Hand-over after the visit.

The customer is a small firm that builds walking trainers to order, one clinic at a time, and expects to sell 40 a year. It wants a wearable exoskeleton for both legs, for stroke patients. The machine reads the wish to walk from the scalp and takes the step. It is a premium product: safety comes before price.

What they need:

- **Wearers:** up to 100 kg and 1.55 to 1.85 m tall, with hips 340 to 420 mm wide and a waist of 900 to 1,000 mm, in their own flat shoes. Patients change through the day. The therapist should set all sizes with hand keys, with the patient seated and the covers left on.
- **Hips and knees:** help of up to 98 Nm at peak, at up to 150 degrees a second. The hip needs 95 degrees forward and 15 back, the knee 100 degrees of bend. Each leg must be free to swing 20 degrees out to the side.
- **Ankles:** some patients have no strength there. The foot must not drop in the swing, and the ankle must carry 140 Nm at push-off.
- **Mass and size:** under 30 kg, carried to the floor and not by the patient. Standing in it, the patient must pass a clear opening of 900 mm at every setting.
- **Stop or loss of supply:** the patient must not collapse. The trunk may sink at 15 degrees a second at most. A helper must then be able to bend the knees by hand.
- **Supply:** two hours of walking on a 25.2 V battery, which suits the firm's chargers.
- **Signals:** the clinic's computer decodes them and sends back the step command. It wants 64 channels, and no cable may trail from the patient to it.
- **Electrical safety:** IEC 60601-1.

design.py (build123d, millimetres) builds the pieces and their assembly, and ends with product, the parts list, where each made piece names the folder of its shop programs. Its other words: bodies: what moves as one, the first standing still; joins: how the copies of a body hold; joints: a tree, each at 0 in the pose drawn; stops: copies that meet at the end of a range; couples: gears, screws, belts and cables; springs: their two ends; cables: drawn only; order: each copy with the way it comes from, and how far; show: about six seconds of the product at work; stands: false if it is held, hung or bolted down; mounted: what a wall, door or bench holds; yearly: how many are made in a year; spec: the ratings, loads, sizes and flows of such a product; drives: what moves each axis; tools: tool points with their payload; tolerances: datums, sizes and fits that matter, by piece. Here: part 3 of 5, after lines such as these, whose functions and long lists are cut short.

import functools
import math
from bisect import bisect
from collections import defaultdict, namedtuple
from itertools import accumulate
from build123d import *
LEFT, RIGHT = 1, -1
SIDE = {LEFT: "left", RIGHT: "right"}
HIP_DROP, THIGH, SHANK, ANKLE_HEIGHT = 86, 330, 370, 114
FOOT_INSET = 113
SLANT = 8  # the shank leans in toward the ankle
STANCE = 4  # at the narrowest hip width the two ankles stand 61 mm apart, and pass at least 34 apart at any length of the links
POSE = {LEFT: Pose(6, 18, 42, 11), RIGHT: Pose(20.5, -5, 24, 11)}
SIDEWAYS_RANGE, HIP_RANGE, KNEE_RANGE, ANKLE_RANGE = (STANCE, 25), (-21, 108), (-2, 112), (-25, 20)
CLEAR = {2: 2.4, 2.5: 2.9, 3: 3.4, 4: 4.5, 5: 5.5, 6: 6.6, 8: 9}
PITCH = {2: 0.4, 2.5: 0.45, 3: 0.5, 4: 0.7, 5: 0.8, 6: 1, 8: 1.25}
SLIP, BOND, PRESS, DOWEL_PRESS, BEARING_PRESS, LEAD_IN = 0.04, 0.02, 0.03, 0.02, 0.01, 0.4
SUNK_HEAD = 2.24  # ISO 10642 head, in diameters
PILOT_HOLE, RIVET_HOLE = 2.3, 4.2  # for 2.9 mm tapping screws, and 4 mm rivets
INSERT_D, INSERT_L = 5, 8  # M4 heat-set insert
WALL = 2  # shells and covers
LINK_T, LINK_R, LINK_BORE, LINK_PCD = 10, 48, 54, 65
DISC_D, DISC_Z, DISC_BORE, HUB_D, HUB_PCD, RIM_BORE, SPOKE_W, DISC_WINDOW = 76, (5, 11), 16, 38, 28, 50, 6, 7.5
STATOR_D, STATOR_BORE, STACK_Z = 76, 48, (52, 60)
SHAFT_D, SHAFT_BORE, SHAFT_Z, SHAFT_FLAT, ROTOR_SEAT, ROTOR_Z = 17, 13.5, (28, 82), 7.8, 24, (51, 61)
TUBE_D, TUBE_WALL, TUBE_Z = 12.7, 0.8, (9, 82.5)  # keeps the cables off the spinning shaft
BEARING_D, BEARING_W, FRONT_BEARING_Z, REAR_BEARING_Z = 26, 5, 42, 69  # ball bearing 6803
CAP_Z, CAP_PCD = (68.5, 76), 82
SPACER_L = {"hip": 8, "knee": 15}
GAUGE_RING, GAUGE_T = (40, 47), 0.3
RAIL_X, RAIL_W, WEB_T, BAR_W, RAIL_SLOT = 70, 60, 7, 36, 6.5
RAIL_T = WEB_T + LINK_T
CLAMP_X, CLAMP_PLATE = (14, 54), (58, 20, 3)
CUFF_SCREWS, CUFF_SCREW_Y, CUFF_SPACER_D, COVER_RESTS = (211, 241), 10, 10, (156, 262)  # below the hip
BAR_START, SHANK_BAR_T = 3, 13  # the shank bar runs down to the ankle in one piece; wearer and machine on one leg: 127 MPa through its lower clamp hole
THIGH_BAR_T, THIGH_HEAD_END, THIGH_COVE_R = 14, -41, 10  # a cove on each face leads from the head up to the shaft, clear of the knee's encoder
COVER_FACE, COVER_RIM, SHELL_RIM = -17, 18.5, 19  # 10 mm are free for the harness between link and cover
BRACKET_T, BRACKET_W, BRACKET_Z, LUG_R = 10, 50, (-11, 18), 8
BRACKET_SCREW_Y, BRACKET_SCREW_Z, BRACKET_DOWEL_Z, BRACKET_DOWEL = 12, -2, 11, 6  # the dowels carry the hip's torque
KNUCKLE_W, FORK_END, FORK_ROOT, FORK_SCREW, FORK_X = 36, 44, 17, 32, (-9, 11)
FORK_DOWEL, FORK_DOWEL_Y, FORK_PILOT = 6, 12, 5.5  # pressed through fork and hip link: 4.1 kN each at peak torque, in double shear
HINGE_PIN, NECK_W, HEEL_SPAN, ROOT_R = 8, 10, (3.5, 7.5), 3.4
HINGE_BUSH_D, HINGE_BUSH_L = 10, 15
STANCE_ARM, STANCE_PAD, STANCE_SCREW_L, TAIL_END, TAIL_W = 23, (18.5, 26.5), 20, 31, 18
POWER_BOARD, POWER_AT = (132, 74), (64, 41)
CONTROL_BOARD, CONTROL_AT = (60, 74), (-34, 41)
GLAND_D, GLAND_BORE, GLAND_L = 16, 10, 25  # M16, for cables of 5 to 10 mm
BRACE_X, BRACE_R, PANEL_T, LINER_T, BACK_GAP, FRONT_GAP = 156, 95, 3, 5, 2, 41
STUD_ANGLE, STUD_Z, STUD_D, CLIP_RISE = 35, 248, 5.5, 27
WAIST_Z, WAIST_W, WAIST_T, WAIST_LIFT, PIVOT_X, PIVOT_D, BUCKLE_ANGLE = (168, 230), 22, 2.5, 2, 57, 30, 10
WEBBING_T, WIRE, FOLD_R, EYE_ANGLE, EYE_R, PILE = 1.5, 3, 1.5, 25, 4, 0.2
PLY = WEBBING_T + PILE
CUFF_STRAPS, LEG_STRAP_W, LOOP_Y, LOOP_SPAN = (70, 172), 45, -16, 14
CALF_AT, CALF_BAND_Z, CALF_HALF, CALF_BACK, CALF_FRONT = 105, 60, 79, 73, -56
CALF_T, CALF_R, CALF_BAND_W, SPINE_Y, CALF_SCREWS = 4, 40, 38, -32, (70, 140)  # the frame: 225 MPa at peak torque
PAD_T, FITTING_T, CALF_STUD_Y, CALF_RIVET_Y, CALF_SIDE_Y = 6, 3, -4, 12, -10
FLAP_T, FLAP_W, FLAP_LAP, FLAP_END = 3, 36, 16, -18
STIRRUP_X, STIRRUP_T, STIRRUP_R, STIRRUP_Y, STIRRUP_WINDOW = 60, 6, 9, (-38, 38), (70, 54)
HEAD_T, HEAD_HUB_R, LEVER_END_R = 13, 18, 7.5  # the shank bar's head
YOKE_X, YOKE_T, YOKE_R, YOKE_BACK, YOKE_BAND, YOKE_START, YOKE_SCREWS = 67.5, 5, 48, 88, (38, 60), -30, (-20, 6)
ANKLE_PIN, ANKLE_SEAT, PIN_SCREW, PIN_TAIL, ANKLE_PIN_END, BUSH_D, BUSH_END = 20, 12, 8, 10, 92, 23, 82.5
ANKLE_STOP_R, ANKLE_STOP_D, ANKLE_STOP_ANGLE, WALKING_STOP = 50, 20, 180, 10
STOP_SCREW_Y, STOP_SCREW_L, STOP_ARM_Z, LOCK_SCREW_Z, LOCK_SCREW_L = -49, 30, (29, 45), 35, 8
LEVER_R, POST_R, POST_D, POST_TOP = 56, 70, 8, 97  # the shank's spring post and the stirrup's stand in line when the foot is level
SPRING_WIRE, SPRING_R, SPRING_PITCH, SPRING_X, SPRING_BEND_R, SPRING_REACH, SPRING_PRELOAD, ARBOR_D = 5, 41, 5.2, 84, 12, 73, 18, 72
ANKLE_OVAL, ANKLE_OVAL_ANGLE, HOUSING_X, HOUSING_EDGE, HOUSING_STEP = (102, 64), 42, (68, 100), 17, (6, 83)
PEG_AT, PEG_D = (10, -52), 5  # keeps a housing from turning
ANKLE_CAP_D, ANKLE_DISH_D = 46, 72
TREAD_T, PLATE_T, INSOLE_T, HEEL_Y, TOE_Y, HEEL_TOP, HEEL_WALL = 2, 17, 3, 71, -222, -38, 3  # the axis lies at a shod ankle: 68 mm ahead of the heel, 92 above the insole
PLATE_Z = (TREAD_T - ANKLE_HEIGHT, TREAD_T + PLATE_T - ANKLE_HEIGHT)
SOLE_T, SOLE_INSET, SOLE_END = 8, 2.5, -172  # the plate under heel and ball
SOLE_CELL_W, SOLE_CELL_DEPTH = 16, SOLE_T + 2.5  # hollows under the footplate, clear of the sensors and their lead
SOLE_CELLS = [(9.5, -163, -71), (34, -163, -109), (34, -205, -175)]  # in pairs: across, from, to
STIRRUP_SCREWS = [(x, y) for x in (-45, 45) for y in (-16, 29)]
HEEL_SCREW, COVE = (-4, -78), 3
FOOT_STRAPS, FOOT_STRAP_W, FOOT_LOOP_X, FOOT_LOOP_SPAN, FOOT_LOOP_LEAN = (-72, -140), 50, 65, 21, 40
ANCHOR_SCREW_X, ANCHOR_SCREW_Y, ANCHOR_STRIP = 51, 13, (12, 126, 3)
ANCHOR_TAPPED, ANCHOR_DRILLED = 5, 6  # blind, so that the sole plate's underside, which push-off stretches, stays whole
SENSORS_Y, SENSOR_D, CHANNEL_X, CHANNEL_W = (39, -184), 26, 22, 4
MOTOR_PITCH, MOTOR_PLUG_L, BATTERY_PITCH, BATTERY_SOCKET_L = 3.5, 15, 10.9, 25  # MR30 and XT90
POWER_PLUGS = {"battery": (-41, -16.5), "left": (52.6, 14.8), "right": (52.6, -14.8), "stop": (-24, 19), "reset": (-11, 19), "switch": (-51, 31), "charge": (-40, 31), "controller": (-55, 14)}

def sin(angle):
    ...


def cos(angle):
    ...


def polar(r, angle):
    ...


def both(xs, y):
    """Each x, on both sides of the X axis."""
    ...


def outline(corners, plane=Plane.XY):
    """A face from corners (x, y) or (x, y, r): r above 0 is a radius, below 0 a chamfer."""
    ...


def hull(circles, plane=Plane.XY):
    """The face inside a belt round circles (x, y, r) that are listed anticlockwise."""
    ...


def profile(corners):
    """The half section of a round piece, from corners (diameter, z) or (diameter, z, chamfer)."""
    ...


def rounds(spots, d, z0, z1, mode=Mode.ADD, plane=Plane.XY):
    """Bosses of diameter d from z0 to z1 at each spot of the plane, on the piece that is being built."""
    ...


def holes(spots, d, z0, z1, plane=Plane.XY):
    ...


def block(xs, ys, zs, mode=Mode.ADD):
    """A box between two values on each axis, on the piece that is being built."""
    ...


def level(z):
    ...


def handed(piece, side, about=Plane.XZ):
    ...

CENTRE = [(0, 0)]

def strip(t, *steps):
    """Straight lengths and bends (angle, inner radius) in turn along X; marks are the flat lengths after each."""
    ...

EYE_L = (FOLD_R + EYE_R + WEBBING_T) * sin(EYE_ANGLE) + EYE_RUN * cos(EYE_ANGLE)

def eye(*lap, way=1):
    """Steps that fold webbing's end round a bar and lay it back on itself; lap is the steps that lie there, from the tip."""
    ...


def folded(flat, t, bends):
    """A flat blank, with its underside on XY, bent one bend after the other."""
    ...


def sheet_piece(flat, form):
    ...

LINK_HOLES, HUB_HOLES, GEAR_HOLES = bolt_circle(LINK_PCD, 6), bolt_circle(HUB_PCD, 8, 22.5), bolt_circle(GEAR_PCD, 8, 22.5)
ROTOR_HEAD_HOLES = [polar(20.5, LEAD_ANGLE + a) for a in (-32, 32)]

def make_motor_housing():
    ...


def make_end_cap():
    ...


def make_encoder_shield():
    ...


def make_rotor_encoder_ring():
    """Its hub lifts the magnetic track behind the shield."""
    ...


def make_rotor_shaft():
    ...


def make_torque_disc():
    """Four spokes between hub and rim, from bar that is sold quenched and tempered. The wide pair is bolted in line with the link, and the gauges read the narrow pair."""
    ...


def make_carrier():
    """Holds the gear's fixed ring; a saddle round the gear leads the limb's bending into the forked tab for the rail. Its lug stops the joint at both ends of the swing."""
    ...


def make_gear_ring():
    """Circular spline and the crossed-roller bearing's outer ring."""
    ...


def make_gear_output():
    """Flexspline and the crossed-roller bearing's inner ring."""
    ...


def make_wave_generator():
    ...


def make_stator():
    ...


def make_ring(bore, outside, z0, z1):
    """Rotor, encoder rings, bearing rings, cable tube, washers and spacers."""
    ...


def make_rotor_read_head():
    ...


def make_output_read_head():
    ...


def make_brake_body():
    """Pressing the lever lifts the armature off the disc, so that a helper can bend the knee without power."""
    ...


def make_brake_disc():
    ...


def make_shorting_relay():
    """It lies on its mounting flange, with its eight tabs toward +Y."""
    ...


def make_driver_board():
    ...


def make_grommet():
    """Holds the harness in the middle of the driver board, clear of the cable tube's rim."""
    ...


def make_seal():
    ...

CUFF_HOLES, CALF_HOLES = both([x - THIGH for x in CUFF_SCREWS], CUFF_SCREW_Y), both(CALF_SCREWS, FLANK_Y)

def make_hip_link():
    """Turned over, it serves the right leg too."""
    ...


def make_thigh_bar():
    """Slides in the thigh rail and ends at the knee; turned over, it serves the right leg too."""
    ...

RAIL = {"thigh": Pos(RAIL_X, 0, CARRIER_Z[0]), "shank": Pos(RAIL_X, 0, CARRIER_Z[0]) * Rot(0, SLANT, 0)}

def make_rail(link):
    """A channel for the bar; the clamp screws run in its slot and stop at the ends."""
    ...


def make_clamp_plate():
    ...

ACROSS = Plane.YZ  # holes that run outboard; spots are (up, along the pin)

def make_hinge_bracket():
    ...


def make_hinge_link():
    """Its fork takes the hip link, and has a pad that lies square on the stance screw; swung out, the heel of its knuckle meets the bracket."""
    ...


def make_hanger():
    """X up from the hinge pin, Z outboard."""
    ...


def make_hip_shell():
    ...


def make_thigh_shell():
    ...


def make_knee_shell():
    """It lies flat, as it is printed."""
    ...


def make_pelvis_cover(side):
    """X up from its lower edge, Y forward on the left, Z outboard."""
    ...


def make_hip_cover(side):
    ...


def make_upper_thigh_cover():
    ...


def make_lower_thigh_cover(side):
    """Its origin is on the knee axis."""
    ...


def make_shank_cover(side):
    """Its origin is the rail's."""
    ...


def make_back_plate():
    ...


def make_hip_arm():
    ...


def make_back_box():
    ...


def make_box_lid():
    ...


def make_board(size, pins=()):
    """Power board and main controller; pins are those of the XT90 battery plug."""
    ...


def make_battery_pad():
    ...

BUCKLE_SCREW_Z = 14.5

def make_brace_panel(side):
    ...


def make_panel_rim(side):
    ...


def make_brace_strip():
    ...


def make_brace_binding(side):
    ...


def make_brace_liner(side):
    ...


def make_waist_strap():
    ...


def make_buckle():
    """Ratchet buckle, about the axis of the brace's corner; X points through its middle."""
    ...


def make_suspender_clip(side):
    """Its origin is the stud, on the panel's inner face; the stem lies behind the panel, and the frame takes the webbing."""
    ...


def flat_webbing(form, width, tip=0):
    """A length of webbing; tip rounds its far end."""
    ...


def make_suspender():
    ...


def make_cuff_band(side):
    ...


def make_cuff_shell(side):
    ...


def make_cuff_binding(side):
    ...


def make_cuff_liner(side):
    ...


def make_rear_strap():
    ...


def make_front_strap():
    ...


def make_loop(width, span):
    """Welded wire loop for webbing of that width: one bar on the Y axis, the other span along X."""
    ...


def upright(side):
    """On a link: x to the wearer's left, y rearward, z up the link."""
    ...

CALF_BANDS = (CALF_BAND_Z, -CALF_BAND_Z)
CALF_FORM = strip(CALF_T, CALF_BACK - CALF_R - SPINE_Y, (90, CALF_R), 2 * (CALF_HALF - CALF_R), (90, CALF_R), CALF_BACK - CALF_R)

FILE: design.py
def flat_calf_frame(side):
    """Two bands, open to the front, on a spine that is screwed to the shank rail; X runs rearward from the spine's front edge."""
    root, end, waist = CALF_FORM.marks[0] + 3, CALF_FORM.marks[-1], 21
    near, far, screws = CALF_BAND_Z - CALF_BAND_W / 2, CALF_BAND_Z + CALF_BAND_W / 2, CALF_AT - CALF_SCREWS[0]
    half = [(root - waist, screws - 9, 5), (root, screws - 9, 4), (root, near, 6), (end, near, 10), (end, far, 10), (0, far, 8), (0, screws - 9, 4), (waist, screws - 9, 5)]
    with BuildSketch() as flat:
        add(outline(half + [(x, -z, r) for x, z, r in half[::-1]]))
        with Locations(*[(y - SPINE_Y, CALF_AT - x) for x, y in CALF_HOLES]):
            Circle(CLEAR[5] / 2, mode=Mode.SUBTRACT)
        with Locations(*both((CALF_STUD_Y - SPINE_Y, end - CALF_RIVET_Y), CALF_BAND_Z)):
            Circle(RIVET_HOLE / 2, mode=Mode.SUBTRACT)
    return handed(flat.sketch, side)


def make_calf_frame(side):
    return sheet_piece(flat_calf_frame(side), CALF_FORM)


FITTING_R, FITTING_TAIL, FITTING_BAR = CALF_SIDE_Y - CALF_FRONT, 9, 7
FITTING_FORM = strip(FITTING_T, FITTING_TAIL + CALF_STUD_Y - CALF_SIDE_Y, (90, FITTING_R), 13)


def flat_calf_fitting():
    """Its keyhole hooks on a stud; unhooked, it swings away with the strap, and the leg goes in from the front."""
    end = FITTING_FORM.marks[-1]
    with BuildSketch() as flat:
        add(outline([(0, -17, 5), (end - 72, -19.5, 10), (end - 52, -11, 14), (end - 20, -31, 16), (end, -29, 9), (end, 29, 9), (end - 20, 31, 16), (end - 52, 11, 14), (end - 72, 19.5, 10), (0, 17, 5)]))
        add(outline([(end - 43, 0, 12), (end - 19, -24.5, 9), (end - FITTING_BAR, -24, 1), (end - FITTING_BAR, 24, 1), (end - 19, 24.5, 9)]), mode=Mode.SUBTRACT)
        add(outline([(end - 70, -11, 2), (end - 54, 0, 2.5), (end - 70, 11, 2)]), mode=Mode.SUBTRACT)
        SlotCenterPoint((FITTING_TAIL + 5, 0), (FITTING_TAIL, 0), 4.2, mode=Mode.SUBTRACT)
        with Locations((FITTING_TAIL + 11, 0)):
            Circle(4, mode=Mode.SUBTRACT)
    return flat.sketch


def make_calf_fitting():
    return sheet_piece(flat_calf_fitting(), FITTING_FORM)


UPRIGHT_W = 26
UPRIGHT_BACK = CALF_RIVET_Y + UPRIGHT_W / 2
UPRIGHT_FORM = strip(FITTING_T, UPRIGHT_BACK - CALF_SIDE_Y, (36, FITTING_R), 4)


def flat_calf_upright(side):
    """Joins the two bands on the inboard side; its arms guide the straps."""
    end, w, corners = UPRIGHT_FORM.marks[-1], UPRIGHT_W, []
    for z in CALF_BANDS[::-1]:
        corners += [(w, z - 10, 3), (end - 18, z - 10, 3), (end - 18, z, 3), (w + 4, z + 2, 4), (w + 4, z + 20, 4), (end, z + 18, 3), (end, z + 29, 3), (w, z + 34, 6)]
    with BuildSketch() as flat:
        add(outline([(0, -CALF_BAND_Z - 19, 6), (w, -CALF_BAND_Z - 19, 5), *corners, (w - 8, CALF_BAND_Z + 50, 5), (0, CALF_BAND_Z + 46, 6)]))
        with Locations(*both([w / 2], CALF_BAND_Z)):
            Circle(RIVET_HOLE / 2, mode=Mode.SUBTRACT)
    return handed(flat.sketch, -side)


def make_calf_upright(side):
    return sheet_piece(flat_calf_upright(side), UPRIGHT_FORM)


# The strap is riveted outside the inboard end of a band, runs round the shin and through the fitting, and grips itself over 130 mm.
CALF_STRAP_R, CALF_STRAP_TAIL = FITTING_R - WEBBING_T, 17
CALF_STRAP_RUN = 2 * CALF_HALF + CALF_T - CALF_STRAP_R - FITTING_T - FITTING_R - 13 + FITTING_BAR
JOG_RUN = (2 * FOLD_R - PILE - (2 * EYE_R + WEBBING_T) * (1 - cos(EYE_ANGLE))) / sin(EYE_ANGLE)  # down from the fitting's bar
JOG_L = (2 * EYE_R + WEBBING_T) * sin(EYE_ANGLE) + JOG_RUN * cos(EYE_ANGLE)
CALF_STRAP_FORM = strip(WEBBING_T, CALF_STRAP_TAIL + CALF_RIVET_Y - CALF_SIDE_Y, (90, CALF_STRAP_R), CALF_STRAP_RUN, (-180, FOLD_R), FITTING_BAR, (-EYE_ANGLE, EYE_R), JOG_RUN, (EYE_ANGLE, EYE_R),
                        CALF_STRAP_RUN - FITTING_BAR - JOG_L, (-90, CALF_STRAP_R + PLY), 12)
CALF_RIVET_GRIP, CALF_STUD_GRIP = FITTING_T + CALF_T + WEBBING_T + WAIST_LIFT, FITTING_T + CALF_T + 0.2


def flat_calf_strap():
    with BuildSketch() as flat:
        add(flat_webbing(CALF_STRAP_FORM, LEG_STRAP_W))
        with Locations((CALF_STRAP_TAIL, 0)):
            Circle(RIVET_HOLE / 2, mode=Mode.SUBTRACT)
    return flat.sketch


def make_calf_strap():
    return sheet_piece(flat_calf_strap(), CALF_STRAP_FORM)


PAD_LEAD = 12
PAD_FORM = strip(PAD_T, PAD_LEAD, (90, CALF_R - PAD_T), 3)


def flat_calf_pad():
    end = PAD_FORM.marks[-1]
    with BuildSketch() as flat:
        add(outline([(0, -28, 16), (end, -28, 16), (end, 28, 16), (0, 28, 16)]))
        with Locations((end / 2, 0)), GridLocations(17, 0, 3, 1):
            SlotOverall(40, 4.4, rotation=90, mode=Mode.SUBTRACT)
    return flat.sketch


def make_calf_pad():
    return sheet_piece(flat_calf_pad(), PAD_FORM)


FLAP_FORM = strip(FLAP_T, CALF_BACK - CALF_R - FLAP_END, (FLAP_LAP, CALF_R - PAD_T - FLAP_T), 1)

def flat_calf_flap():
    """It is sewn to a pad's front end, and lies over the head of the stud or rivet."""
    end = FLAP_FORM.marks[-1]
    with BuildSketch() as flat:
        add(outline([(0, -FLAP_W / 2, 12), (end, -FLAP_W / 2), (end, FLAP_W / 2), (0, FLAP_W / 2, 12)]))
    return flat.sketch


def make_calf_flap():
    return sheet_piece(flat_calf_flap(), FLAP_FORM)


# ---------------------------------------------------------------- Ankle and foot

YOKE_OUT, HEAD_OUT, CHEEK_OUT = YOKE_X + YOKE_T, YOKE_X + HEAD_T, STIRRUP_X + STIRRUP_T
ANKLE_AT = Pos(SHANK, 0, -FOOT_INSET) * Rot(0, STANCE, 0)  # on the shank
HEAD_AT = RAIL["shank"].inverse() * ANKLE_AT * upright(LEFT)  # the left ankle, from its rail
KINK = SLANT - STANCE
# The spring's lever is also the toes-down stop: its front flank meets the stop pin at that end of the range.
POST_ANGLE = ANKLE_STOP_ANGLE - ANKLE_RANGE[0] + math.degrees(math.asin((HEAD_HUB_R + ANKLE_STOP_D / 2) / ANKLE_STOP_R) - math.asin((HEAD_HUB_R - LEVER_END_R) / LEVER_R))
POST, LEVER, ANKLE_STOP = polar(POST_R, POST_ANGLE), polar(LEVER_R, POST_ANGLE), polar(ANKLE_STOP_R, ANKLE_STOP_ANGLE)
YOKE_HOLES = [(y, sum(YOKE_BAND) / 2) for y in YOKE_SCREWS]
STOP_ARM_END = STOP_SCREW_Y - 4 - LOCK_SCREW_L
# The mouths of the two threads in the stop arm, each with Z out of the metal.
STOP_SCREW_AT = Pos(YOKE_X + HEAD_T / 2, STOP_SCREW_Y, STOP_ARM_Z[0]) * Rot(180, 0, 0)
LOCK_SCREW_AT = Pos(YOKE_X + HEAD_T / 2, STOP_ARM_END, LOCK_SCREW_Z) * Rot(90, 0, 0)


def stop_height(angle):
    """Where the stop screw's tip meets the pin, with the toes up by that angle."""
    return ANKLE_STOP_R * sin(ANKLE_STOP_ANGLE - angle) + ANKLE_STOP_D / 2


def bar_kink(z, across):
    """How far above the ankle the bar's face, at the rail's z, runs into the head's face, which lies that far out from the middle of the foot."""
    start = (HEAD_AT.inverse() * Pos(0, 0, z)).position
    return start.Z - (start.X - across) * cos(KINK) / sin(KINK)


BAR_KINKS = [(bar_kink(z, across), across) for z, across in ((-WEB_T - SHANK_BAR_T, YOKE_X), (-WEB_T, HEAD_OUT))]
ON_HEAD = ACROSS.location.inverse()  # the ankle, from the shank bar
BAR_RAIL = Plane(ON_HEAD * HEAD_AT.inverse())


def spring_lever():
    return hull([(0, 0, HEAD_HUB_R), (*LEVER, LEVER_END_R)])


def shank_bar_plan():
    """Seen along the ankle's axis: X rearward, Y up."""
    half, (z0, z1), top = (BAR_W - 0.1) / 2, STOP_ARM_Z, (HEAD_AT.inverse() * Pos(BAR_START, 0, -WEB_T)).position.Z
    with BuildSketch() as plan:
        add(outline([(half, 0), (half, top, 3), (-half, top, 3), (-half, z1 + 28, 40), (STOP_SCREW_Y + 12, z1, 9), (STOP_ARM_END, z1, 3), (STOP_ARM_END, z0, 2), (-half, z0, 12), (-half, 0)]))
        add(spring_lever())
        fillet([v for v in plan.vertices() if abs(v.X + half) < 0.01 and v.Y < 9], 20)
        fillet([v for v in plan.vertices() if abs(v.X - half) < 0.01 and 0 < v.Y < 9], 20)
    return plan.sketch


def make_shank_bar(side):
    """Slides in the shank rail and ends in the outer half of the ankle: the pivot's seat, an arm for the stop screw, and the spring's lever."""
    plan = shank_bar_plan()
    inner, outer = [[(-ANKLE_HEIGHT, z), (y, z), (y + SHANK * cos(KINK), z + SHANK * sin(KINK))] for y, z in BAR_KINKS]
    with BuildPart() as bar:
        extrude(plan, FOOT_INSET)
        extrude(outline(inner + outer[::-1], Plane.YZ), 100, both=True, mode=Mode.INTERSECT)
        holes([(x, 0) for x in CLAMP_X], 6, -2 * RAIL_T, 0, BAR_RAIL)
        holes(CENTRE, BUSH_D - PRESS, YOKE_X, HEAD_OUT)
        holes([LEVER, *YOKE_HOLES], 6, YOKE_X, HEAD_OUT)
        chamfer(bar.edges().filter_by(GeomType.CIRCLE).filter_by(lambda e: abs(e.radius - BUSH_D / 2) < 0.1).group_by(Axis.Z)[0], LEAD_IN)
        holes(CENTRE, 8, STOP_ARM_Z[0] - STOP_ARM_Z[1] - 1, 1, Plane(ON_HEAD * STOP_SCREW_AT))
        holes(CENTRE, 5, STOP_ARM_END - STOP_SCREW_Y, 1, Plane(ON_HEAD * LOCK_SCREW_AT))
    return handed(bar.part, side, Plane.YZ)


# The yoke's flat: X runs rearward from the shank bar and round the back to the inner pivot, Y is up.
YOKE_FORM = strip(YOKE_T, YOKE_BACK - YOKE_R - YOKE_START, (90, YOKE_R), 2 * (YOKE_X - YOKE_R) - YOKE_T, (90, YOKE_R), YOKE_BACK - YOKE_R)


def flat_yoke(side):
    end, (z0, z1), half = YOKE_FORM.marks[-1], YOKE_BAND, HEAD_HUB_R - 5
    with BuildSketch() as flat:
        add(outline([(0, z0, 6), (end - half, z0, 10), (end - half, 0), (end + half, 0), (end + half, z1, 16), (0, z1, 6)]))
        add(hull([(end, 0, HEAD_HUB_R), (end - LEVER[0], LEVER[1], LEVER_END_R)]))
        fillet([v for v in flat.vertices() if abs(abs(v.X - end) - half) < 0.01 and 0 < v.Y < HEAD_HUB_R], 8)
        with Locations((end, 0)):
            Circle((BUSH_D - PRESS) / 2, mode=Mode.SUBTRACT)
        with Locations((end - LEVER[0], LEVER[1])):
            Circle(3, mode=Mode.SUBTRACT)
        with Locations(*[(y - YOKE_START, z) for y, z in YOKE_HOLES]):
            Circle(CLEAR[6] / 2, mode=Mode.SUBTRACT)
    return handed(flat.sketch, -side)


def make_yoke(side):
    """Steadies the inner pivot and carries its spring, 8 Nm at most; its two screws hold 40 Nm by friction."""
    blank = folded(flat_yoke(side), YOKE_T, YOKE_FORM.bends)
    with BuildPart() as yoke:
        add(blank)
        with Locations(*[(y - YOKE_START, -side * z, YOKE_T) for y, z in YOKE_HOLES]):
            CounterSinkHole(CLEAR[6] / 2, SUNK_HEAD * 6 / 2, YOKE_T, 90)
    return yoke.part


# The left stirrup's flat: X runs from the outer pivot under the heel to the inner one, Y is forward.
STIRRUP_RISE = -PLATE_Z[0] - SOLE_T - STIRRUP_T - STIRRUP_R
STIRRUP_FORM = strip(STIRRUP_T, STIRRUP_RISE, (90, STIRRUP_R), 2 * (STIRRUP_X - STIRRUP_R), (90, STIRRUP_R), STIRRUP_RISE)


def on_cheeks(y, z):
    """Where a spot of the two cheeks lies on the stirrup's flat."""
    return [(-z, -y), (STIRRUP_FORM.marks[-1] + z, -y)]


def flat_stirrup(side):
    """The outer cheek takes the stop pin and the ankle's moment; the inner one only a pivot and its spring."""
    middle, (y0, y1) = STIRRUP_FORM.marks[-1] / 2, STIRRUP_Y
    throat, root = (y0, POST[1] - 22, 16), 5 - STIRRUP_RISE
    outer = [(y1, -60, 40), (20, 19, 20), (ANKLE_STOP[0] - 21, ANKLE_STOP[1] + 19, 19), (POST[0] - 9, POST[1] - 6, 12), throat]
    inner = [(y1, root, 5), (21, PEG_AT[1] - 12, 16), (14, 15, 14), (-11, 15, 14), (POST[0] - 10, POST[1] - 1, 9), throat]
    window = [(3, -14, 3), (-36, -54, 8), (-24, -72, 6), (-1, -64, 6)]
    cheek = lambda corners, k: [(*on_cheeks(y, z)[k], r) for y, z, r in corners]
    with BuildSketch() as flat:
        add(outline(cheek(outer, 0) + cheek(inner[::-1], 1)))
        add(outline(cheek(window, 1)), mode=Mode.SUBTRACT)
        for spots, d in (([*on_cheeks(0, 0), on_cheeks(*ANKLE_STOP)[0]], ANKLE_SEAT), (on_cheeks(*POST), 6), (on_cheeks(*HEEL_SCREW), 4), (on_cheeks(*PEG_AT), PEG_D + 0.5),
                         ([(middle + x, -y) for x, y in STIRRUP_SCREWS], 5)):
            with Locations(*spots):
                Circle(d / 2, mode=Mode.SUBTRACT)
        with Locations((middle, -(y0 + y1) / 2)):
            RectangleRounded(*STIRRUP_WINDOW, 10, mode=Mode.SUBTRACT)
    return handed(flat.sketch, side)


def make_stirrup(side):
    return sheet_piece(flat_stirrup(side), STIRRUP_FORM)


# Pieces on an ankle's axis have Z outward from the middle of the foot.
ARBOR_SEAT, PIN_TAPPED, PIN_DRILLED, PIN_CORE = BUSH_END + 0.5, STIRRUP_X + 16, STIRRUP_X + 18.5, 6.8
SPIGOT = [(ANKLE_SEAT - SLIP / 2, STIRRUP_X + 0.5, LEAD_IN), (ANKLE_SEAT - SLIP / 2, CHEEK_OUT)]
PIN_PROFILE = [(5 - PITCH[5], STIRRUP_X + 0.5), *SPIGOT, (ANKLE_PIN - 0.05, CHEEK_OUT, 0.3), (ANKLE_PIN - 0.05, ARBOR_SEAT, LEAD_IN), (PIN_TAIL, ARBOR_SEAT), (PIN_TAIL, ANKLE_PIN_END, 0.5),
               (5 - PITCH[5], ANKLE_PIN_END)]
CAP_SEAT = HOUSING_X[1] - 3
ANKLE_CAP_PROFILE = [(CLEAR[5], CAP_SEAT), (ANKLE_CAP_D, CAP_SEAT, LEAD_IN), (ANKLE_CAP_D, CAP_SEAT + 4.5, 1.2), (32, CAP_SEAT + 4.5), (29, CAP_SEAT + 2), (CLEAR[5], CAP_SEAT + 2)]
STOP_PIN_PROFILE = [(PIN_CORE, STIRRUP_X + 0.5), *SPIGOT, (ANKLE_STOP_D, CHEEK_OUT, 0.2), (ANKLE_STOP_D, HEAD_OUT - 2.5, 0.5), (PIN_CORE, HEAD_OUT - 2.5)]


def make_ankle_stop_pin():
    """Its spigot takes the shear, and a screw from inside the cheek draws its shoulder tight, so that it can't lever out."""
    with BuildPart() as pin:
        revolve(profile(STOP_PIN_PROFILE), Axis.Z)
        holes(CENTRE, PIN_SCREW, STIRRUP_X, HEAD_OUT)
    return pin.part


def make_ankle_pin():
    """It is seated like the stop pin; its tail carries the housing."""
    with BuildPart() as pin:
        revolve(profile(PIN_PROFILE), Axis.Z)
        holes(CENTRE, PIN_SCREW, STIRRUP_X, PIN_TAPPED)
        holes(CENTRE, PIN_CORE, STIRRUP_X, PIN_DRILLED)
        holes(CENTRE, 5, ARBOR_SEAT, ANKLE_PIN_END)
    return pin.part


def make_ankle_cap():
    with BuildPart() as cap:
        revolve(profile(ANKLE_CAP_PROFILE), Axis.Z)
    return cap.part


def make_bush():
    z = CHEEK_OUT + 0.1
    with BuildPart() as bush:
        revolve(profile([(ANKLE_PIN, z), (30, z), (30, YOKE_X), (BUSH_D, YOKE_X), (BUSH_D, BUSH_END, 0.3), (ANKLE_PIN, BUSH_END)]), Axis.Z)
    return bush.part


def make_spring_post(base, threaded):
    with BuildPart() as post:
        revolve(profile([(0, base - threaded), (6, base - threaded), (6, base), (POST_D, base), (POST_D, POST_TOP, 0.6), (0, POST_TOP)]), Axis.Z)
        with BuildSketch(level(POST_TOP)):
            RegularPolygon(2, 6, major_radius=False)
        extrude(amount=-4, mode=Mode.SUBTRACT)
    return post.part


def ankle_dome(wall):
    """The outside of an ankle housing, or the room in it."""
    with BuildPart() as dome:
        with BuildSketch(level(HOUSING_X[0])):
            Ellipse(*(r - wall for r in ANKLE_OVAL), rotation=ANKLE_OVAL_ANGLE)
        extrude(amount=HOUSING_X[1] - HOUSING_X[0] - wall)
        fillet(dome.edges().group_by(Axis.Z)[-1], HOUSING_EDGE - wall)
    return dome.part


def make_ankle_housing(side):
    """X rearward and Y up on a foot's left side; the step in its rim lets shank bar and yoke swing."""
    z0, z1 = HOUSING_X
    with BuildPart() as housing:
        add(ankle_dome(0))
        add(ankle_dome(WALL), mode=Mode.SUBTRACT)
        block((-100, 100), (HOUSING_STEP[0], 100), (z0, HOUSING_STEP[1]), Mode.SUBTRACT)
        rounds(CENTRE, ANKLE_DISH_D, z1 - WALL - 1, z1 - 1)
        rounds(CENTRE, ANKLE_CAP_D + 5, CAP_SEAT - WALL, z1 - 2)
        with BuildSketch(level(ARBOR_SEAT)):  # the spring's arbor
            Circle(ARBOR_D / 2)
            Circle(ARBOR_D / 2 - WALL, mode=Mode.SUBTRACT)
            Circle(BUSH_D / 2)
            for angle in (0, 60, 120):
                Rectangle(ARBOR_D - WALL, 1.5, rotation=angle)
        extrude(amount=CAP_SEAT - ARBOR_SEAT)
        holes(CENTRE, ANKLE_CAP_D + 0.6, CAP_SEAT, z1)
        revolve(profile([(0, z1 - 1.2), (ANKLE_DISH_D - 8, z1 - 1.2), (ANKLE_DISH_D, z1), (0, z1)]), Axis.Z, mode=Mode.SUBTRACT)
        holes(CENTRE, PIN_TAIL + 0.3, z0, ANKLE_PIN_END + 0.5)
        holes(CENTRE, CLEAR[5], z0, z1)
        rounds([PEG_AT], PEG_D + 2 * WALL, CHEEK_OUT + 0.3, z1 - 1.8)
        rounds([PEG_AT], PEG_D, STIRRUP_X + 1, z0)
    return handed(housing.part, side, Plane.YZ)


# The spring's legs cross and grip both posts; whichever way the foot turns, the posts part the legs and wind the coil tighter.
SPRING_GRIP, SPRING_SPREAD = (POST_D + SPRING_WIRE) / 2, POSE[LEFT].ankle / 2
SPRING_BEND = math.degrees(math.acos((SPRING_BEND_R - SPRING_GRIP) / (SPRING_R + SPRING_BEND_R)))
SPRING_LEG, SPRING_WIND = SPRING_REACH - (SPRING_R + SPRING_BEND_R) * sin(SPRING_BEND), 2 * (270 + SPRING_BEND + SPRING_SPREAD)
SPRING_TIPS = [(Rot(0, 0, k * SPRING_SPREAD) * Pos(SPRING_REACH, k * SPRING_GRIP, SPRING_X + (k > 0) * SPRING_PITCH * SPRING_WIND / 360)).position for k in (-1, 1)]


def make_ankle_spring():
    """X lies midway between its legs."""
    with BuildPart() as spring:
        with BuildLine() as path:
            coil = Helix(SPRING_PITCH, SPRING_TIPS[1].Z - SPRING_X, SPRING_R, (0, 0, SPRING_X), mode=Mode.PRIVATE).rotate(Axis.Z, 360 - SPRING_WIND / 2)
            add(coil)
            for end, tip in enumerate(SPRING_TIPS):
                leg = Line(tip, tip - Vector(*polar(SPRING_LEG, (2 * end - 1) * SPRING_SPREAD)))
                TangentArc(leg @ 1, coil @ end, tangent=leg % 1)
        with BuildSketch(Plane(path.wire() @ 0, z_dir=path.wire() % 0)):
            Circle(SPRING_WIRE / 2)
        sweep(path=path.wire())
    return spring.part


def sole_plan(inset=0):
    """The left sole; the toe leans toward the inside."""
    half = STIRRUP_X - inset
    return outline([(-half, TOE_Y + inset, 52 - inset), (half, TOE_Y + inset + 10, 40 - inset), (half, HEEL_Y - inset, 48 - inset), (-half, HEEL_Y - inset, 48 - inset)])


SOLE_FORM = strip(SOLE_T, 0)


ANCHOR_SCREWS = [(j * ANCHOR_SCREW_X, y + k * ANCHOR_SCREW_Y) for j in (-1, 1) for y in FOOT_STRAPS for k in (-1, 1)]


def symmetric(side):
    """A face from the corners of its half at +X."""
    return outline(side + [(-x, y, r) for x, y, r in side[::-1]])


def sole_plate_plan(room=0):
    half, heel = STIRRUP_X - SOLE_INSET + room, HEEL_Y - SOLE_INSET + room
    return symmetric([(half, SOLE_END - room, 12 + room), (half, heel, 48 - SOLE_INSET + room)])


def sole_windows():
    """Under ball and heel; the plate is whole at the stirrup's front edge, where it is bent most."""
    return [symmetric([(45, SOLE_END + 6, 8), (45, -112, 30), (12, STIRRUP_Y[0] - 26, 10)]), symmetric([(8, STIRRUP_Y[0] + 26, 8), (35, 14, 24), (35, HEEL_Y - 9, 24)])]


def flat_sole_plate():
    """Carries the ankle's moment from the ball of the foot to the stirrup"""
    with BuildSketch() as flat:
        add(sole_plate_plan())
        add(sole_windows(), mode=Mode.SUBTRACT)
        with Locations(*STIRRUP_SCREWS):
            Circle(CLEAR[5] / 2, mode=Mode.SUBTRACT)
    return flat.sketch


def make_sole_plate():
    blank = folded(flat_sole_plate(), SOLE_T, [])
    with BuildPart() as plate:
        add(blank)
        with Locations(*[Pos(*xy) * Rot(180, 0, 0) for xy in STIRRUP_SCREWS]):
            CounterSinkHole(CLEAR[5] / 2, SUNK_HEAD * 5 / 2, SOLE_T, 90)
        holes(ANCHOR_SCREWS, 3, SOLE_T - ANCHOR_TAPPED, SOLE_T)
        holes(ANCHOR_SCREWS, 3 - PITCH[3], SOLE_T - ANCHOR_DRILLED, SOLE_T)
    return plate.part


ANCHOR_Z = PLATE_Z[1] - PLY  # the top of an anchor strap's lower ply
HEEL_SEATS = [Location(Plane((k * (STIRRUP_X - HEEL_WALL), *HEEL_SCREW), z_dir=(-k, 0, 0))) for k in (-1, 1)]


def make_footplate(side):
    """Heel cup and bed for the shoe. It lies on stirrup and sole plate and fills their windows, so that heel and sensors stand on solid stuff down to the tread."""
    plugs = [Face(window.outer_wire().offset_2d(-0.5)) for window in sole_windows()]
    z0, z1 = PLATE_Z
    wall, rim = STIRRUP_X - HEEL_WALL, z1 + INSOLE_T  # the rim runs round the toes
    with BuildPart() as plate:
        extrude(level(z0) * sole_plan(), HEEL_TOP - z0)
        extrude(level(z1) * sole_plan(HEEL_WALL), HEEL_TOP - z1, mode=Mode.SUBTRACT)
        for k in (-1, 1):  # coves over the stirrup's bends
            extrude(outline([(k * wall, z1), (k * (wall - COVE), z1), (k * wall, z1 + COVE)], Plane.XZ.offset(-STIRRUP_Y[1])), STIRRUP_Y[1] - STIRRUP_Y[0])
        extrude(outline([(TOE_Y - 9, rim), (SOLE_END - INSOLE_T, rim), (SOLE_END, z1), (STIRRUP_Y[0] - 1, z1), (STIRRUP_Y[0] + 14, HEEL_TOP - 10, 20), (STIRRUP_Y[1], HEEL_TOP, 60),
                         (HEEL_Y + 9, HEEL_TOP), (HEEL_Y + 9, 0), (TOE_Y - 9, 0)], Plane.YZ), 70, both=True, mode=Mode.SUBTRACT)
        with BuildSketch(Plane.XZ.offset(32 - HEEL_Y)):  # heel window
            with Locations((-31, z1 + 18)):
                RectangleRounded(32, 24, 3)
        extrude(amount=-HEEL_Y, mode=Mode.SUBTRACT)
        extrude(level(z0) * sole_plate_plan(0.3), SOLE_T, mode=Mode.SUBTRACT)
        for plug in plugs:
            extrude(level(z0) * plug, SOLE_T, dir=(0, 0, 1))
        with BuildSketch(level(z0)):
            for x, y0, y1 in SOLE_CELLS:
                with Locations((0, (y0 + y1) / 2)), GridLocations(2 * x, 0, 2, 1):
                    SlotOverall(y1 - y0, SOLE_CELL_W, rotation=90)
        extrude(amount=SOLE_CELL_DEPTH, mode=Mode.SUBTRACT)
        seat = z0 + SOLE_T + STIRRUP_T
        extrude(outline([(-70, z0 - 1), (70, z0 - 1), (70, seat + 9), (STIRRUP_X, seat + 9), (STIRRUP_X, seat, STIRRUP_R + 0.5), (-STIRRUP_X, seat, STIRRUP_R + 0.5), (-STIRRUP_X, seat + 9), (-70, seat + 9)],
                        Plane.XZ.offset(-STIRRUP_Y[1] - 0.3)), STIRRUP_Y[1] - STIRRUP_Y[0] + 0.6, mode=Mode.SUBTRACT)
        for z in (z0 + SOLE_T, z0):
            with BuildSketch(level(z)):
                with Locations((0, sum(STIRRUP_Y) / 2)):
                    RectangleRounded(*(size - 1 for size in STIRRUP_WINDOW), 9.5)
                if z == z0:
                    add(plugs[1], mode=Mode.INTERSECT)
            extrude(amount=seat - z)
        for y in FOOT_STRAPS:  # the anchor straps lie flush
            block((-70, 70), (y - FOOT_STRAP_W / 2 - 0.5, y + FOOT_STRAP_W / 2 + 0.5), (ANCHOR_Z - WEBBING_T, z1), Mode.SUBTRACT)
        holes([(0, y) for y in SENSORS_Y], SENSOR_D + 1, z1 - 0.5, z1)
        channel = CHANNEL_X - CHANNEL_W / 2, CHANNEL_X + CHANNEL_W / 2  # the sensors' lead runs beside them, and dips under the straps
        block(channel, (SENSORS_Y[1], HEEL_Y + 1), (ANCHOR_Z - WEBBING_T, z1), Mode.SUBTRACT)
        block(channel, (SENSORS_Y[1] + 6, STIRRUP_Y[0]), (z1 - 6, z1), Mode.SUBTRACT)
        for y in SENSORS_Y:
            block((SENSOR_D / 2, channel[1]), (y - 8, y + 8), (ANCHOR_Z - WEBBING_T, z1), Mode.SUBTRACT)
        holes(STIRRUP_SCREWS, 7, seat, z1)  # room for the screws' tips
        holes(ANCHOR_SCREWS, CLEAR[3], z0, z1)
        with Locations(*HEEL_SEATS):
            CounterSinkHole(CLEAR[4] / 2, SUNK_HEAD * 4 / 2, HEEL_WALL, 90)
    return handed(plate.part, side, Plane.YZ)


TREAD_FORM, INSOLE_FORM = strip(TREAD_T, 0), strip(INSOLE_T, 0)


def flat_tread(side):
    with BuildSketch() as flat:
        add(sole_plan())
    return handed(flat.sketch, side, Plane.YZ)


def make_tread(side):
    return sheet_piece(flat_tread(side), TREAD_FORM)


def flat_insole(side):
    with BuildSketch() as flat:
        add(sole_plan(HEEL_WALL + 0.5))
        with Locations(*[(k * STIRRUP_X, sum(FOOT_STRAPS) / 2) for k in (-1, 1)]):  # the anchor strips lie flush
            RectangleRounded(2 * (STIRRUP_X - ANCHOR_SCREW_X) + ANCHOR_STRIP[0] + 1, ANCHOR_STRIP[1] + 1, 3, mode=Mode.SUBTRACT)
        with Locations(*[(k * STIRRUP_X, 0) for k in (-1, 1)]):
            Rectangle(2 * (HEEL_WALL + COVE), 2 * HEEL_Y, mode=Mode.SUBTRACT)
    return handed(flat.sketch, side, Plane.YZ)


def make_insole(side):
    return sheet_piece(flat_insole(side), INSOLE_FORM)


ANCHOR_EYE = eye(FOOT_LOOP_X - EYE_L - 1)  # the two ends meet in the middle, and are stitched down all along
ANCHOR_FORM = strip(WEBBING_T, *ANCHOR_EYE, 2 * FOOT_LOOP_X, *ANCHOR_EYE[::-1])
FOOT_STRAP_X = FOOT_LOOP_X - FOOT_LOOP_SPAN * sin(FOOT_LOOP_LEAN)
# With no shoe under it the strap is drawn flat and its spare length doubled back; over a shoe it spans 220 mm and still grips over 60.
FOOT_STRAP_FORM = strip(WEBBING_T, *eye(1.5 * FOOT_STRAP_W, way=-1), 2 * FOOT_STRAP_X, *eye(*eye(78, way=-1), 90)[::-1])


def flat_anchor_strap():
    """The strips' screws pass through both plies."""
    middle = ANCHOR_FORM.marks[-1] / 2
    with BuildSketch() as flat:
        add(flat_webbing(ANCHOR_FORM, FOOT_STRAP_W))
        with Locations(*both([middle + k * x for k in (-1, 1) for x in (ANCHOR_SCREW_X, middle + 1 - ANCHOR_SCREW_X)], ANCHOR_SCREW_Y)):
            Circle(CLEAR[3] / 2, mode=Mode.SUBTRACT)
    return flat.sketch


def make_anchor_strap():
    return sheet_piece(flat_anchor_strap(), ANCHOR_FORM)


ANCHOR_STRIP_FORM = strip(ANCHOR_STRIP[2], 0)
STRIP_HOLES = [(0, y) for x, y in ANCHOR_SCREWS if x > 0]


def flat_anchor_strip():
    """Clamps both anchor straps beside their loops, with screws down into the sole plate: 250 N on a loop pull each of two screws with 420 N"""
    with BuildSketch() as flat:
        with Locations((0, sum(FOOT_STRAPS) / 2)):
            RectangleRounded(*ANCHOR_STRIP[:2], 3)
        with Locations(*STRIP_HOLES):
            Circle(CLEAR[3] / 2, mode=Mode.SUBTRACT)
    return flat.sketch


def make_anchor_strip():
    blank = folded(flat_anchor_strip(), ANCHOR_STRIP[2], [])
    with BuildPart() as clamp:
        add(blank)
        with Locations(*[(*xy, ANCHOR_STRIP[2]) for xy in STRIP_HOLES]):
            CounterSinkHole(CLEAR[3] / 2, SUNK_HEAD * 3 / 2, ANCHOR_STRIP[2], 90)
    return clamp.part


def flat_foot_strap():
    return flat_webbing(FOOT_STRAP_FORM, FOOT_STRAP_W, 20)


def make_foot_strap():
    return sheet_piece(flat_foot_strap(), FOOT_STRAP_FORM)


def make_sole_sensor():
    with BuildPart() as sensor:
        rounds(CENTRE, SENSOR_D, 0, 0.5)
    return sensor.part


# ---------------------------------------------------------------- Standard parts

SOCKET_HEAD = {2: (3.8, 1.5), 2.5: (4.5, 2), 3: (5.5, 2.5), 4: (7, 3), 5: (8.5, 4), 6: (10, 5), 8: (13, 6)}  # head, key
BUTTON_HEAD = {3: (5.7, 2), 4: (7.6, 2.5), 5: (9.5, 3), 6: (10.5, 4), 8: (14, 5)}


def make_screw(standard, d, length):
    r = d / 2
    if standard == "ISO4762":
        (head, key), top = SOCKET_HEAD[d], d
        shape = [(r, 0), (head / 2, 0), (head / 2, top, -0.1 * d)]
    elif standard == "ISO7380":
        (head, key), top = BUTTON_HEAD[d], 0.55 * d
        shape = [(r, 0), (head / 2, 0), (head / 2, 0.08 * d), (0.39 * head, 0.4 * d, 0.5 * d), (0.62 * key, top)]
    elif standard == "ISO10642":
        key, top = BUTTON_HEAD[d][1], 0
        shape = [(r, r - SUNK_HEAD * r), (SUNK_HEAD * r, 0)]
    else:
        key, top = 2, 2.4
        shape = [(r, 0), (2.75, 0), (2.75, 1.2), (1.8, top)]
    with BuildPart() as screw:
        revolve(outline([(0, -length), (r, -length, -0.12 * d), *shape, (0, top)], Plane.XZ), Axis.Z)
        with BuildSketch(level(top)):
            RegularPolygon(key / 2, 6, major_radius=False)
        extrude(amount=-0.4 * d, mode=Mode.SUBTRACT)
    return screw.part


def make_set_screw(d, length):
    """ISO 4026, with a flat point."""
    point, key = {5: (3.5, 2.5), 8: (5.5, 4)}[d]
    with BuildPart() as screw:
        revolve(profile([(0, -length), (d, -length, (d - point) / 2), (d, 0, 0.08 * d), (0, 0)]), Axis.Z)
        with BuildSketch():
            RegularPolygon(key / 2, 6, major_radius=False)
        extrude(amount=-0.6 * d, mode=Mode.SUBTRACT)
    return screw.part


def make_nut(d, flats, height):
    with BuildPart() as nut:
        with BuildSketch():
            RegularPolygon(flats / 2, 6, major_radius=False)
            Circle(d / 2, mode=Mode.SUBTRACT)
        extrude(amount=height)
    return nut.part


def make_dowel(d, length):
    with BuildPart() as dowel:
        revolve(profile([(0, 0), (d, 0, d / 10), (d, length, d / 10), (0, length)]), Axis.Z)
    return dowel.part


def make_shoulder_screw():
    """ISO 7379, with its f9 shoulder."""
    with BuildPart() as screw:
        revolve(profile([(0, -BRACKET_W - 11), (6, -BRACKET_W - 11, 0.6), (6, -BRACKET_W), (HINGE_PIN - 0.03, -BRACKET_W), (HINGE_PIN - 0.03, 0), (13, 0), (13, 5.5, 0.8), (0, 5.5)]), Axis.Z)
        with BuildSketch(level(5.5)):
            RegularPolygon(2, 6, major_radius=False)
        extrude(amount=-3.3, mode=Mode.SUBTRACT)
    return screw.part


def make_rivet(grip):
    with BuildPart() as rivet:
        revolve(outline([(0, -grip - 2.4), (2.6, -grip - 1.9, 2.5), (3.5, -grip), (2, -grip), (2, 0), (3.5, 0), (2.6, 1.9, 2.5), (0, 2.4)], Plane.XZ), Axis.Z)
    return rivet.part


def make_gland():
    with BuildPart() as gland:
        revolve(profile([(GLAND_BORE, -8), (GLAND_D, -8), (GLAND_D, 0), (21, 0), (21, 3.5), (15.2, 3.5), (15.2, 5.5), (21, 5.5), (21, GLAND_L, 3), (GLAND_BORE, GLAND_L)]), Axis.Z)
    return gland.part


def make_rocker_switch():
    with BuildPart() as switch:
        block((-9.5, 9.5), (-6.35, 6.35), (-11, 0))
        block((-3.9, 3.9), (-2.4, 2.4), (-17.1, -11))
        block((-10.5, 10.5), (-7.5, 7.5), (0, 2))
        extrude(outline([(-8.3, 2), (8.3, 2), (8.3, 5), (-8.3, 3)], Plane.XZ), 5, both=True)
    return switch.part


def make_charging_jack():
    with BuildPart() as jack:
        revolve(profile([(0, -13), (6.5, -13), (6.5, -8), (8, -8), (8, 0), (10, 0), (10, 2), (5.6, 2), (5.6, -7), (0, -7)]), Axis.Z)
    return jack.part


# ---------------------------------------------------------------- The pieces

PIECES, SHAPES = {}, {}
BLACK, WHITE, GREY, CLOTH = "#17181b plastic", "#f2f3f4 paint", "#6d7075 plastic", "#101114 fabric"
ANODISED, ALUMINIUM, STEEL = "#1c1d20 anodised aluminium", "aluminium", "stainless steel"
AL6061, AL7075, AL5052 = "aluminium 6061-T6", "aluminium 7075-T6", "aluminium 5052-H32"
AL5083 = "aluminium 5083"  # plate in temper H321, bent across its rolling direction


def made(name, material, finish, make, *sizes, **more):
    PIECES[name], SHAPES[name] = {"folder": name.lower().replace(" ", "_"), "material": material, "finish": finish, **more}, (make, sizes)


def made_pair(name, material, finish, make, **more):
    for side, word in SIDE.items():
        made(f"{name} {word}", material, finish, make, side, **more)


def bought(name, sold_as, make, *sizes, **more):
    PIECES[name], SHAPES[name] = {"bought": sold_as, **more}, (make, sizes)


def thread(d, start, end, male=False):
    return {"male": male, "d": d, "pitch": PITCH[d], "from": list(start), "to": list(end)}


def tapped(spots, d, z0, z1):
    return [thread(d, (*spot, z0), (*spot, z1)) for spot in spots]


@functools.cache
def shape(name):
    make, sizes = SHAPES[name]
    return make(*sizes)


made("Motor housing", AL6061, ALUMINIUM, make_motor_housing)
made("End cap", AL6061, ALUMINIUM, make_end_cap)
made("Encoder shield", "mild steel S235", "zinc steel", make_encoder_shield)
made("Rotor shaft", "alloy steel 42CrMo4", "blackened steel", make_rotor_shaft)
made("Cable tube", "PC", "white plastic", make_ring, TUBE_D - 2 * TUBE_WALL, TUBE_D, *TUBE_Z)
made("Torque disc", "alloy steel 42CrMo4", "nickel steel", make_torque_disc)
made("Carrier", AL7075, ALUMINIUM, make_carrier)
made("Driver board", "FR4", "blue plastic", make_driver_board)
made("Hip link", AL7075, ANODISED, make_hip_link)
made("Thigh rail", AL6061, ANODISED, make_rail, "thigh")
made("Shank rail", AL6061, ANODISED, make_rail, "shank")
made("Thigh bar", AL7075, ANODISED, make_thigh_bar)
made_pair("Shank bar", AL7075, ANODISED, make_shank_bar)
made("Clamp plate", AL7075, ANODISED, make_clamp_plate)
made("Hinge bracket", "alloy steel 42CrMo4", "#77736d nickel steel", make_hinge_bracket)
made("Hinge link", "alloy steel 42CrMo4", "#77736d nickel steel", make_hinge_link)
made("Hanger", AL7075, ANODISED, make_hanger)
made("Hip shell", "PA12", WHITE, make_hip_shell)
made("Thigh shell", "PA12", WHITE, make_thigh_shell)
made("Knee shell", "PA12", WHITE, make_knee_shell)
made_pair("Pelvis cover", "PA12", WHITE, make_pelvis_cover)
made_pair("Hip cover", "PA12", BLACK, make_hip_cover)
made("Upper thigh cover", "PA12", BLACK, make_upper_thigh_cover)
made_pair("Lower thigh cover", "PA12", BLACK, make_lower_thigh_cover)
made_pair("Shank cover", "PA12", BLACK, make_shank_cover)
made("Back plate", AL6061, ANODISED, make_back_plate)
made("Hip arm", AL5052, ANODISED, make_hip_arm)
made("Back box", "PA12", WHITE, make_back_box)
made("Box lid", "PA12", WHITE, make_box_lid)
made("Battery pad", "foam", "#2a2b2d foam", make_battery_pad)
made("Power board", "FR4", "green plastic", make_board, POWER_BOARD, [(POWER_PLUGS["battery"][0], POWER_PLUGS["battery"][1] + k * BATTERY_PITCH / 2) for k in (-1, 1)])
made("Controller board", "FR4", "green plastic", make_board, CONTROL_BOARD)
made_pair("Brace panel", "ABS", "#222327 plastic", make_brace_panel)
made_pair("Panel rim", "ABS", "#222327 plastic", make_panel_rim)
made("Brace strip", AL7075, ANODISED, make_brace_strip)
made_pair("Brace liner", "fabric", CLOTH, make_brace_liner)
made_pair("Brace binding", "fabric", CLOTH, make_brace_binding)
made("Waist strap", "PP", BLACK, make_waist_strap)
made("Suspender", "fabric", "#1d1e22 fabric", make_suspender)
made_pair("Cuff band", AL7075, ANODISED, make_cuff_band)
made_pair("Cuff shell", "ABS", BLACK, make_cuff_shell)
made_pair("Cuff liner", "fabric", CLOTH, make_cuff_liner)
made_pair("Cuff binding", "fabric", CLOTH, make_cuff_binding)
made("Rear thigh strap", "fabric", CLOTH, make_rear_strap)
made("Front thigh strap", "fabric", "#17181c fabric", make_front_strap)
made_pair("Calf frame", AL7075, ANODISED, make_calf_frame)
made("Calf fitting", "acetal (POM)", GREY, make_calf_fitting)
made_pair("Calf upright", "acetal (POM)", GREY, make_calf_upright)
made("Calf strap", "fabric", CLOTH, make_calf_strap)
made("Calf pad", "foam", "#2a7079 foam", make_calf_pad)
made("Calf flap", "fabric", CLOTH, make_calf_flap)
made_pair("Yoke", AL7075, ALUMINIUM, make_yoke)
made_pair("Stirrup", AL5083, "#1c1d20 paint", make_stirrup)
made("Sole plate", AL7075, ANODISED, make_sole_plate)
made("Ankle pin", "stainless steel 303", STEEL, make_ankle_pin)
made("Ankle stop pin", "alloy steel 42CrMo4", "nickel steel", make_ankle_stop_pin)
made("Ankle cap", AL6061, "#8a4a3a anodised aluminium", make_ankle_cap)
made_pair("Ankle housing", "PA12", WHITE, make_ankle_housing)
made("Ankle spring", "spring steel", "zinc steel", make_ankle_spring)
made_pair("Footplate", "PA12", BLACK, make_footplate)
made_pair("Tread", "rubber", "black rubber", make_tread)
made_pair("Insole", "foam", "#2a2b2d foam", make_insole)
made("Anchor strap", "fabric", "#c9cacb fabric", make_anchor_strap)
made("Anchor strip", AL7075, ANODISED, make_anchor_strip)
made("Foot strap", "fabric", "#2d2e30 fabric", make_foot_strap)

GEAR = "strain wave reducer, size 25, 100:1, flat and hollow, with crossed-roller bearing and lip seal, 52 Nm rated, 110 Nm peak"
MOTOR = "frameless brushless motor 76 x 16, 24 V 260 W, 0.73 Nm rated, 1.4 Nm peak"
BRAKE = "spring-applied brake 56 x 11 with hand release lever, 24 V 6 W, 1.2 Nm"

bought("Gear ring", GEAR, make_gear_ring, material="steel", finish="steel", grams=640)
bought("Flexspline", GEAR, make_gear_output, material="steel", finish="steel", grams=260, threads=tapped(HUB_HOLES, 5, DISC_Z[1], DISC_Z[1] + 12))
bought("Wave generator", GEAR, make_wave_generator, material="steel", finish="steel", grams=130)
bought("Stator", MOTOR, make_stator, material="steel", finish="copper", grams=250)
bought("Rotor", MOTOR, make_ring, ROTOR_SEAT, STATOR_BORE - 1, *ROTOR_Z, material="steel", finish="blackened steel", grams=95)
bought("Brake body", BRAKE, make_brake_body, material="steel", finish="zinc steel", grams=150)
bought("Brake disc", BRAKE, make_brake_disc, material="steel", finish="blackened steel", grams=20)
bought("Shorting relay", "flange-mount power relay, two changeover contacts 15 A, coil 24 V 0.9 W, quick-connect tabs", make_shorting_relay, material="PC", finish=BLACK, grams=35)
bought("Rotor encoder ring", "magnetic incremental encoder ring 34 x 24", make_rotor_encoder_ring, material="steel", finish="blackened steel", grams=13)
bought("Rotor read head", "incremental encoder read head, 5 V", make_rotor_read_head, material="FR4", finish="green plastic", grams=2, threads=tapped(ROTOR_HEAD_HOLES, 2, CAP_Z[0], CAP_Z[0] - 3))
bought("Output encoder ring", "magnetic absolute encoder ring 80 x 76, 16 bit", make_ring, DISC_D + SLIP, DISC_D + 4, DISC_Z[0] + 1, DISC_Z[1], material="steel", finish="blackened steel", grams=16)
bought("Output read head", "absolute encoder read head, 16 bit, 5 V", make_output_read_head, material="FR4", finish="green plastic", grams=3)
bought("Torque gauges", "strain gauge full bridge, 350 ohm, on a polyimide ring with lead and plug", make_ring, *GAUGE_RING, DISC_Z[0] - GAUGE_T, DISC_Z[0], material="PET", finish="#c9803a plastic", grams=1)
bought("Board grommet", "split rubber grommet for a 13 mm hole in 1.6 mm", make_grommet, material="rubber", finish="black rubber", grams=0.5)
bought("Bearing inner ring", "BEARING 6803", make_ring, SHAFT_D, 19.9, 0, BEARING_W)
bought("Bearing outer ring", "BEARING 6803", make_ring, 20, BEARING_D, 0, BEARING_W)
bought("Wave spring", "wave spring washer for bearing 6803, 25.8 x 22.4, free height 1.5", make_ring, 22.4, BEARING_D - 0.2, 0, 0.6, material="spring steel", finish="steel", grams=0.3, flexible=True)
bought("Gear seal", "ORING 77x1.5", make_seal)
for joint, length in SPACER_L.items():
    bought(f"{joint.title()} board spacer", f"aluminium spacer 6 x 3.2 x {length}", make_ring, 3.2, 6, 0, length, material="aluminium", finish=ALUMINIUM, grams=round(0.055 * length, 1))
bought("Grease ring", "felt ring 12.2 x 20 x 2.3", make_ring, TUBE_D - 0.5, 20, SHAFT_Z[0] - 2, SHAFT_Z[0], material="felt", finish="white felt", grams=0.2)
for name, d, length, grams in (("Fork dowel", FORK_DOWEL, FORK_X[1] - FORK_X[0], 4.4), ("Bracket dowel", BRACKET_DOWEL, 16, 3.5)):
    bought(name, f"hardened dowel pin {d} x {length}, ISO 8734", make_dowel, d, length, material="bearing steel 100Cr6", finish="steel", grams=grams)
bought("Rail dowel", "ISO2338 4x16", make_dowel, 4, 16)
bought("Stop washer", "large washer 8.4 x 24 x 2, ISO 7093", make_ring, 8.4, 24, 0, 2, material="steel", finish="blackened steel", grams=6.2)
bought("Cap washer", "large washer 5.3 x 28 x 1", make_ring, 5.3, 28, 0, 1, material="steel", finish="blackened steel", grams=4.7)
bought("Hinge pin", f"shoulder screw {HINGE_PIN} x {BRACKET_W}, M6, class 12.9, ISO 7379", make_shoulder_screw, material="alloy steel 42CrMo4", finish="nickel steel", grams=27,
       threads=[thread(6, (0, 0, -BRACKET_W), (0, 0, -BRACKET_W - 11), True)])
bought("Hinge bush", f"PTFE-lined bush {HINGE_PIN} x {HINGE_BUSH_D} x {HINGE_BUSH_L}, ISO 3547", make_ring, HINGE_PIN + 0.02, HINGE_BUSH_D, -HINGE_BUSH_L, 0, material="steel", finish="steel", grams=3)
bought("Hinge nut", "ISO7040 M6", make_nut, 6, 10, 7)
bought("Cuff spacer", f"aluminium spacer {CUFF_SPACER_D} x 5.3 x 12", make_ring, 5.3, CUFF_SPACER_D, COVER_FACE, -LINK_T / 2, material="aluminium", finish=ALUMINIUM, grams=1.8)
bought("Thigh cuff spacer", f"aluminium spacer {CUFF_SPACER_D} x 5.3 x 10", make_ring, 5.3, CUFF_SPACER_D, COVER_FACE, -THIGH_BAR_T / 2, material="aluminium", finish=ALUMINIUM, grams=1.5)
bought("Washer M6", "ISO7089 M6", make_ring, 6.4, 12, 0, 1.6)
bought("Insert", f"INSERT M4x{INSERT_L}", make_ring, 4, INSERT_D, -INSERT_L, 0)
bought("Ankle bush", "flanged polymer plain bearing 20 x 23 x 16.5, ISO 3547", make_bush, material="PA6-GF30", finish="dark grey plastic", grams=3)
bought("Stop screw", f"ISO4026 M8x{STOP_SCREW_L}", make_set_screw, 8, STOP_SCREW_L, finish="blackened steel")
bought("Lock screw", f"set screw M5 x {LOCK_SCREW_L} with brass tip and hex socket", make_set_screw, 5, LOCK_SCREW_L, material="steel", finish="blackened steel", grams=0.9,
       threads=[thread(5, (0, 0, 0), (0, 0, -LOCK_SCREW_L), True)])
bought("Stance screw", f"ISO4026 M8x{STANCE_SCREW_L}", make_set_screw, 8, STANCE_SCREW_L, finish="blackened steel")
bought("Stance nut", "ISO4035 M8", make_nut, 8, 13, 4, finish="blackened steel")
for name, base, t in (("Long spring post", CHEEK_OUT, STIRRUP_T), ("Yoke spring post", YOKE_OUT, YOKE_T), ("Short spring post", HEAD_OUT, 10)):
    bought(name, f"stop pin {POST_D} x {POST_TOP - base:g} with M6 stud and hex socket", make_spring_post, base, t, material="steel", finish=STEEL, grams=round(0.39 * (POST_TOP - base) + 0.22 * t),
           threads=[thread(6, (0, 0, base), (0, 0, base - t), True)])
bought("Sole sensor", "film force sensor, 26 mm, 1000 N", make_sole_sensor, material="PET", finish="#c9a040 plastic", grams=1)
bought("Thigh loop", "welded wire loop for 45 mm webbing", make_loop, LEG_STRAP_W, LOOP_SPAN, material="steel", finish="chrome", grams=7)
bought("Foot loop", "welded wire loop for 50 mm webbing", make_loop, FOOT_STRAP_W, FOOT_LOOP_SPAN, material="steel", finish="chrome", grams=8)
bought("Buckle", "ratchet buckle for 22 mm ladder strap", make_buckle, material="PA6", finish="#26272b plastic", grams=14,
       threads=[thread(3, (BRACE_R, 0, k * BUCKLE_SCREW_Z), (BRACE_R + 7, 0, k * BUCKLE_SCREW_Z)) for k in (-1, 1)])
for side, word in SIDE.items():
    bought(f"Suspender clip {word}", f"suspender clip with stud plate for 50 mm webbing, {word} hand", make_suspender_clip, side, material="steel", finish="chrome", grams=24,
           threads=[thread(4, (side * 2.9 * sin(STUD_ANGLE), -2.9 * cos(STUD_ANGLE), 0), (-side * 3.2 * sin(STUD_ANGLE), 3.2 * cos(STUD_ANGLE), 0))])
bought("Pivot washer", "nylon washer 4.2 x 18 x 2", make_ring, 4.2, 18, 0, WAIST_LIFT, material="PA6", finish=BLACK, grams=0.6)
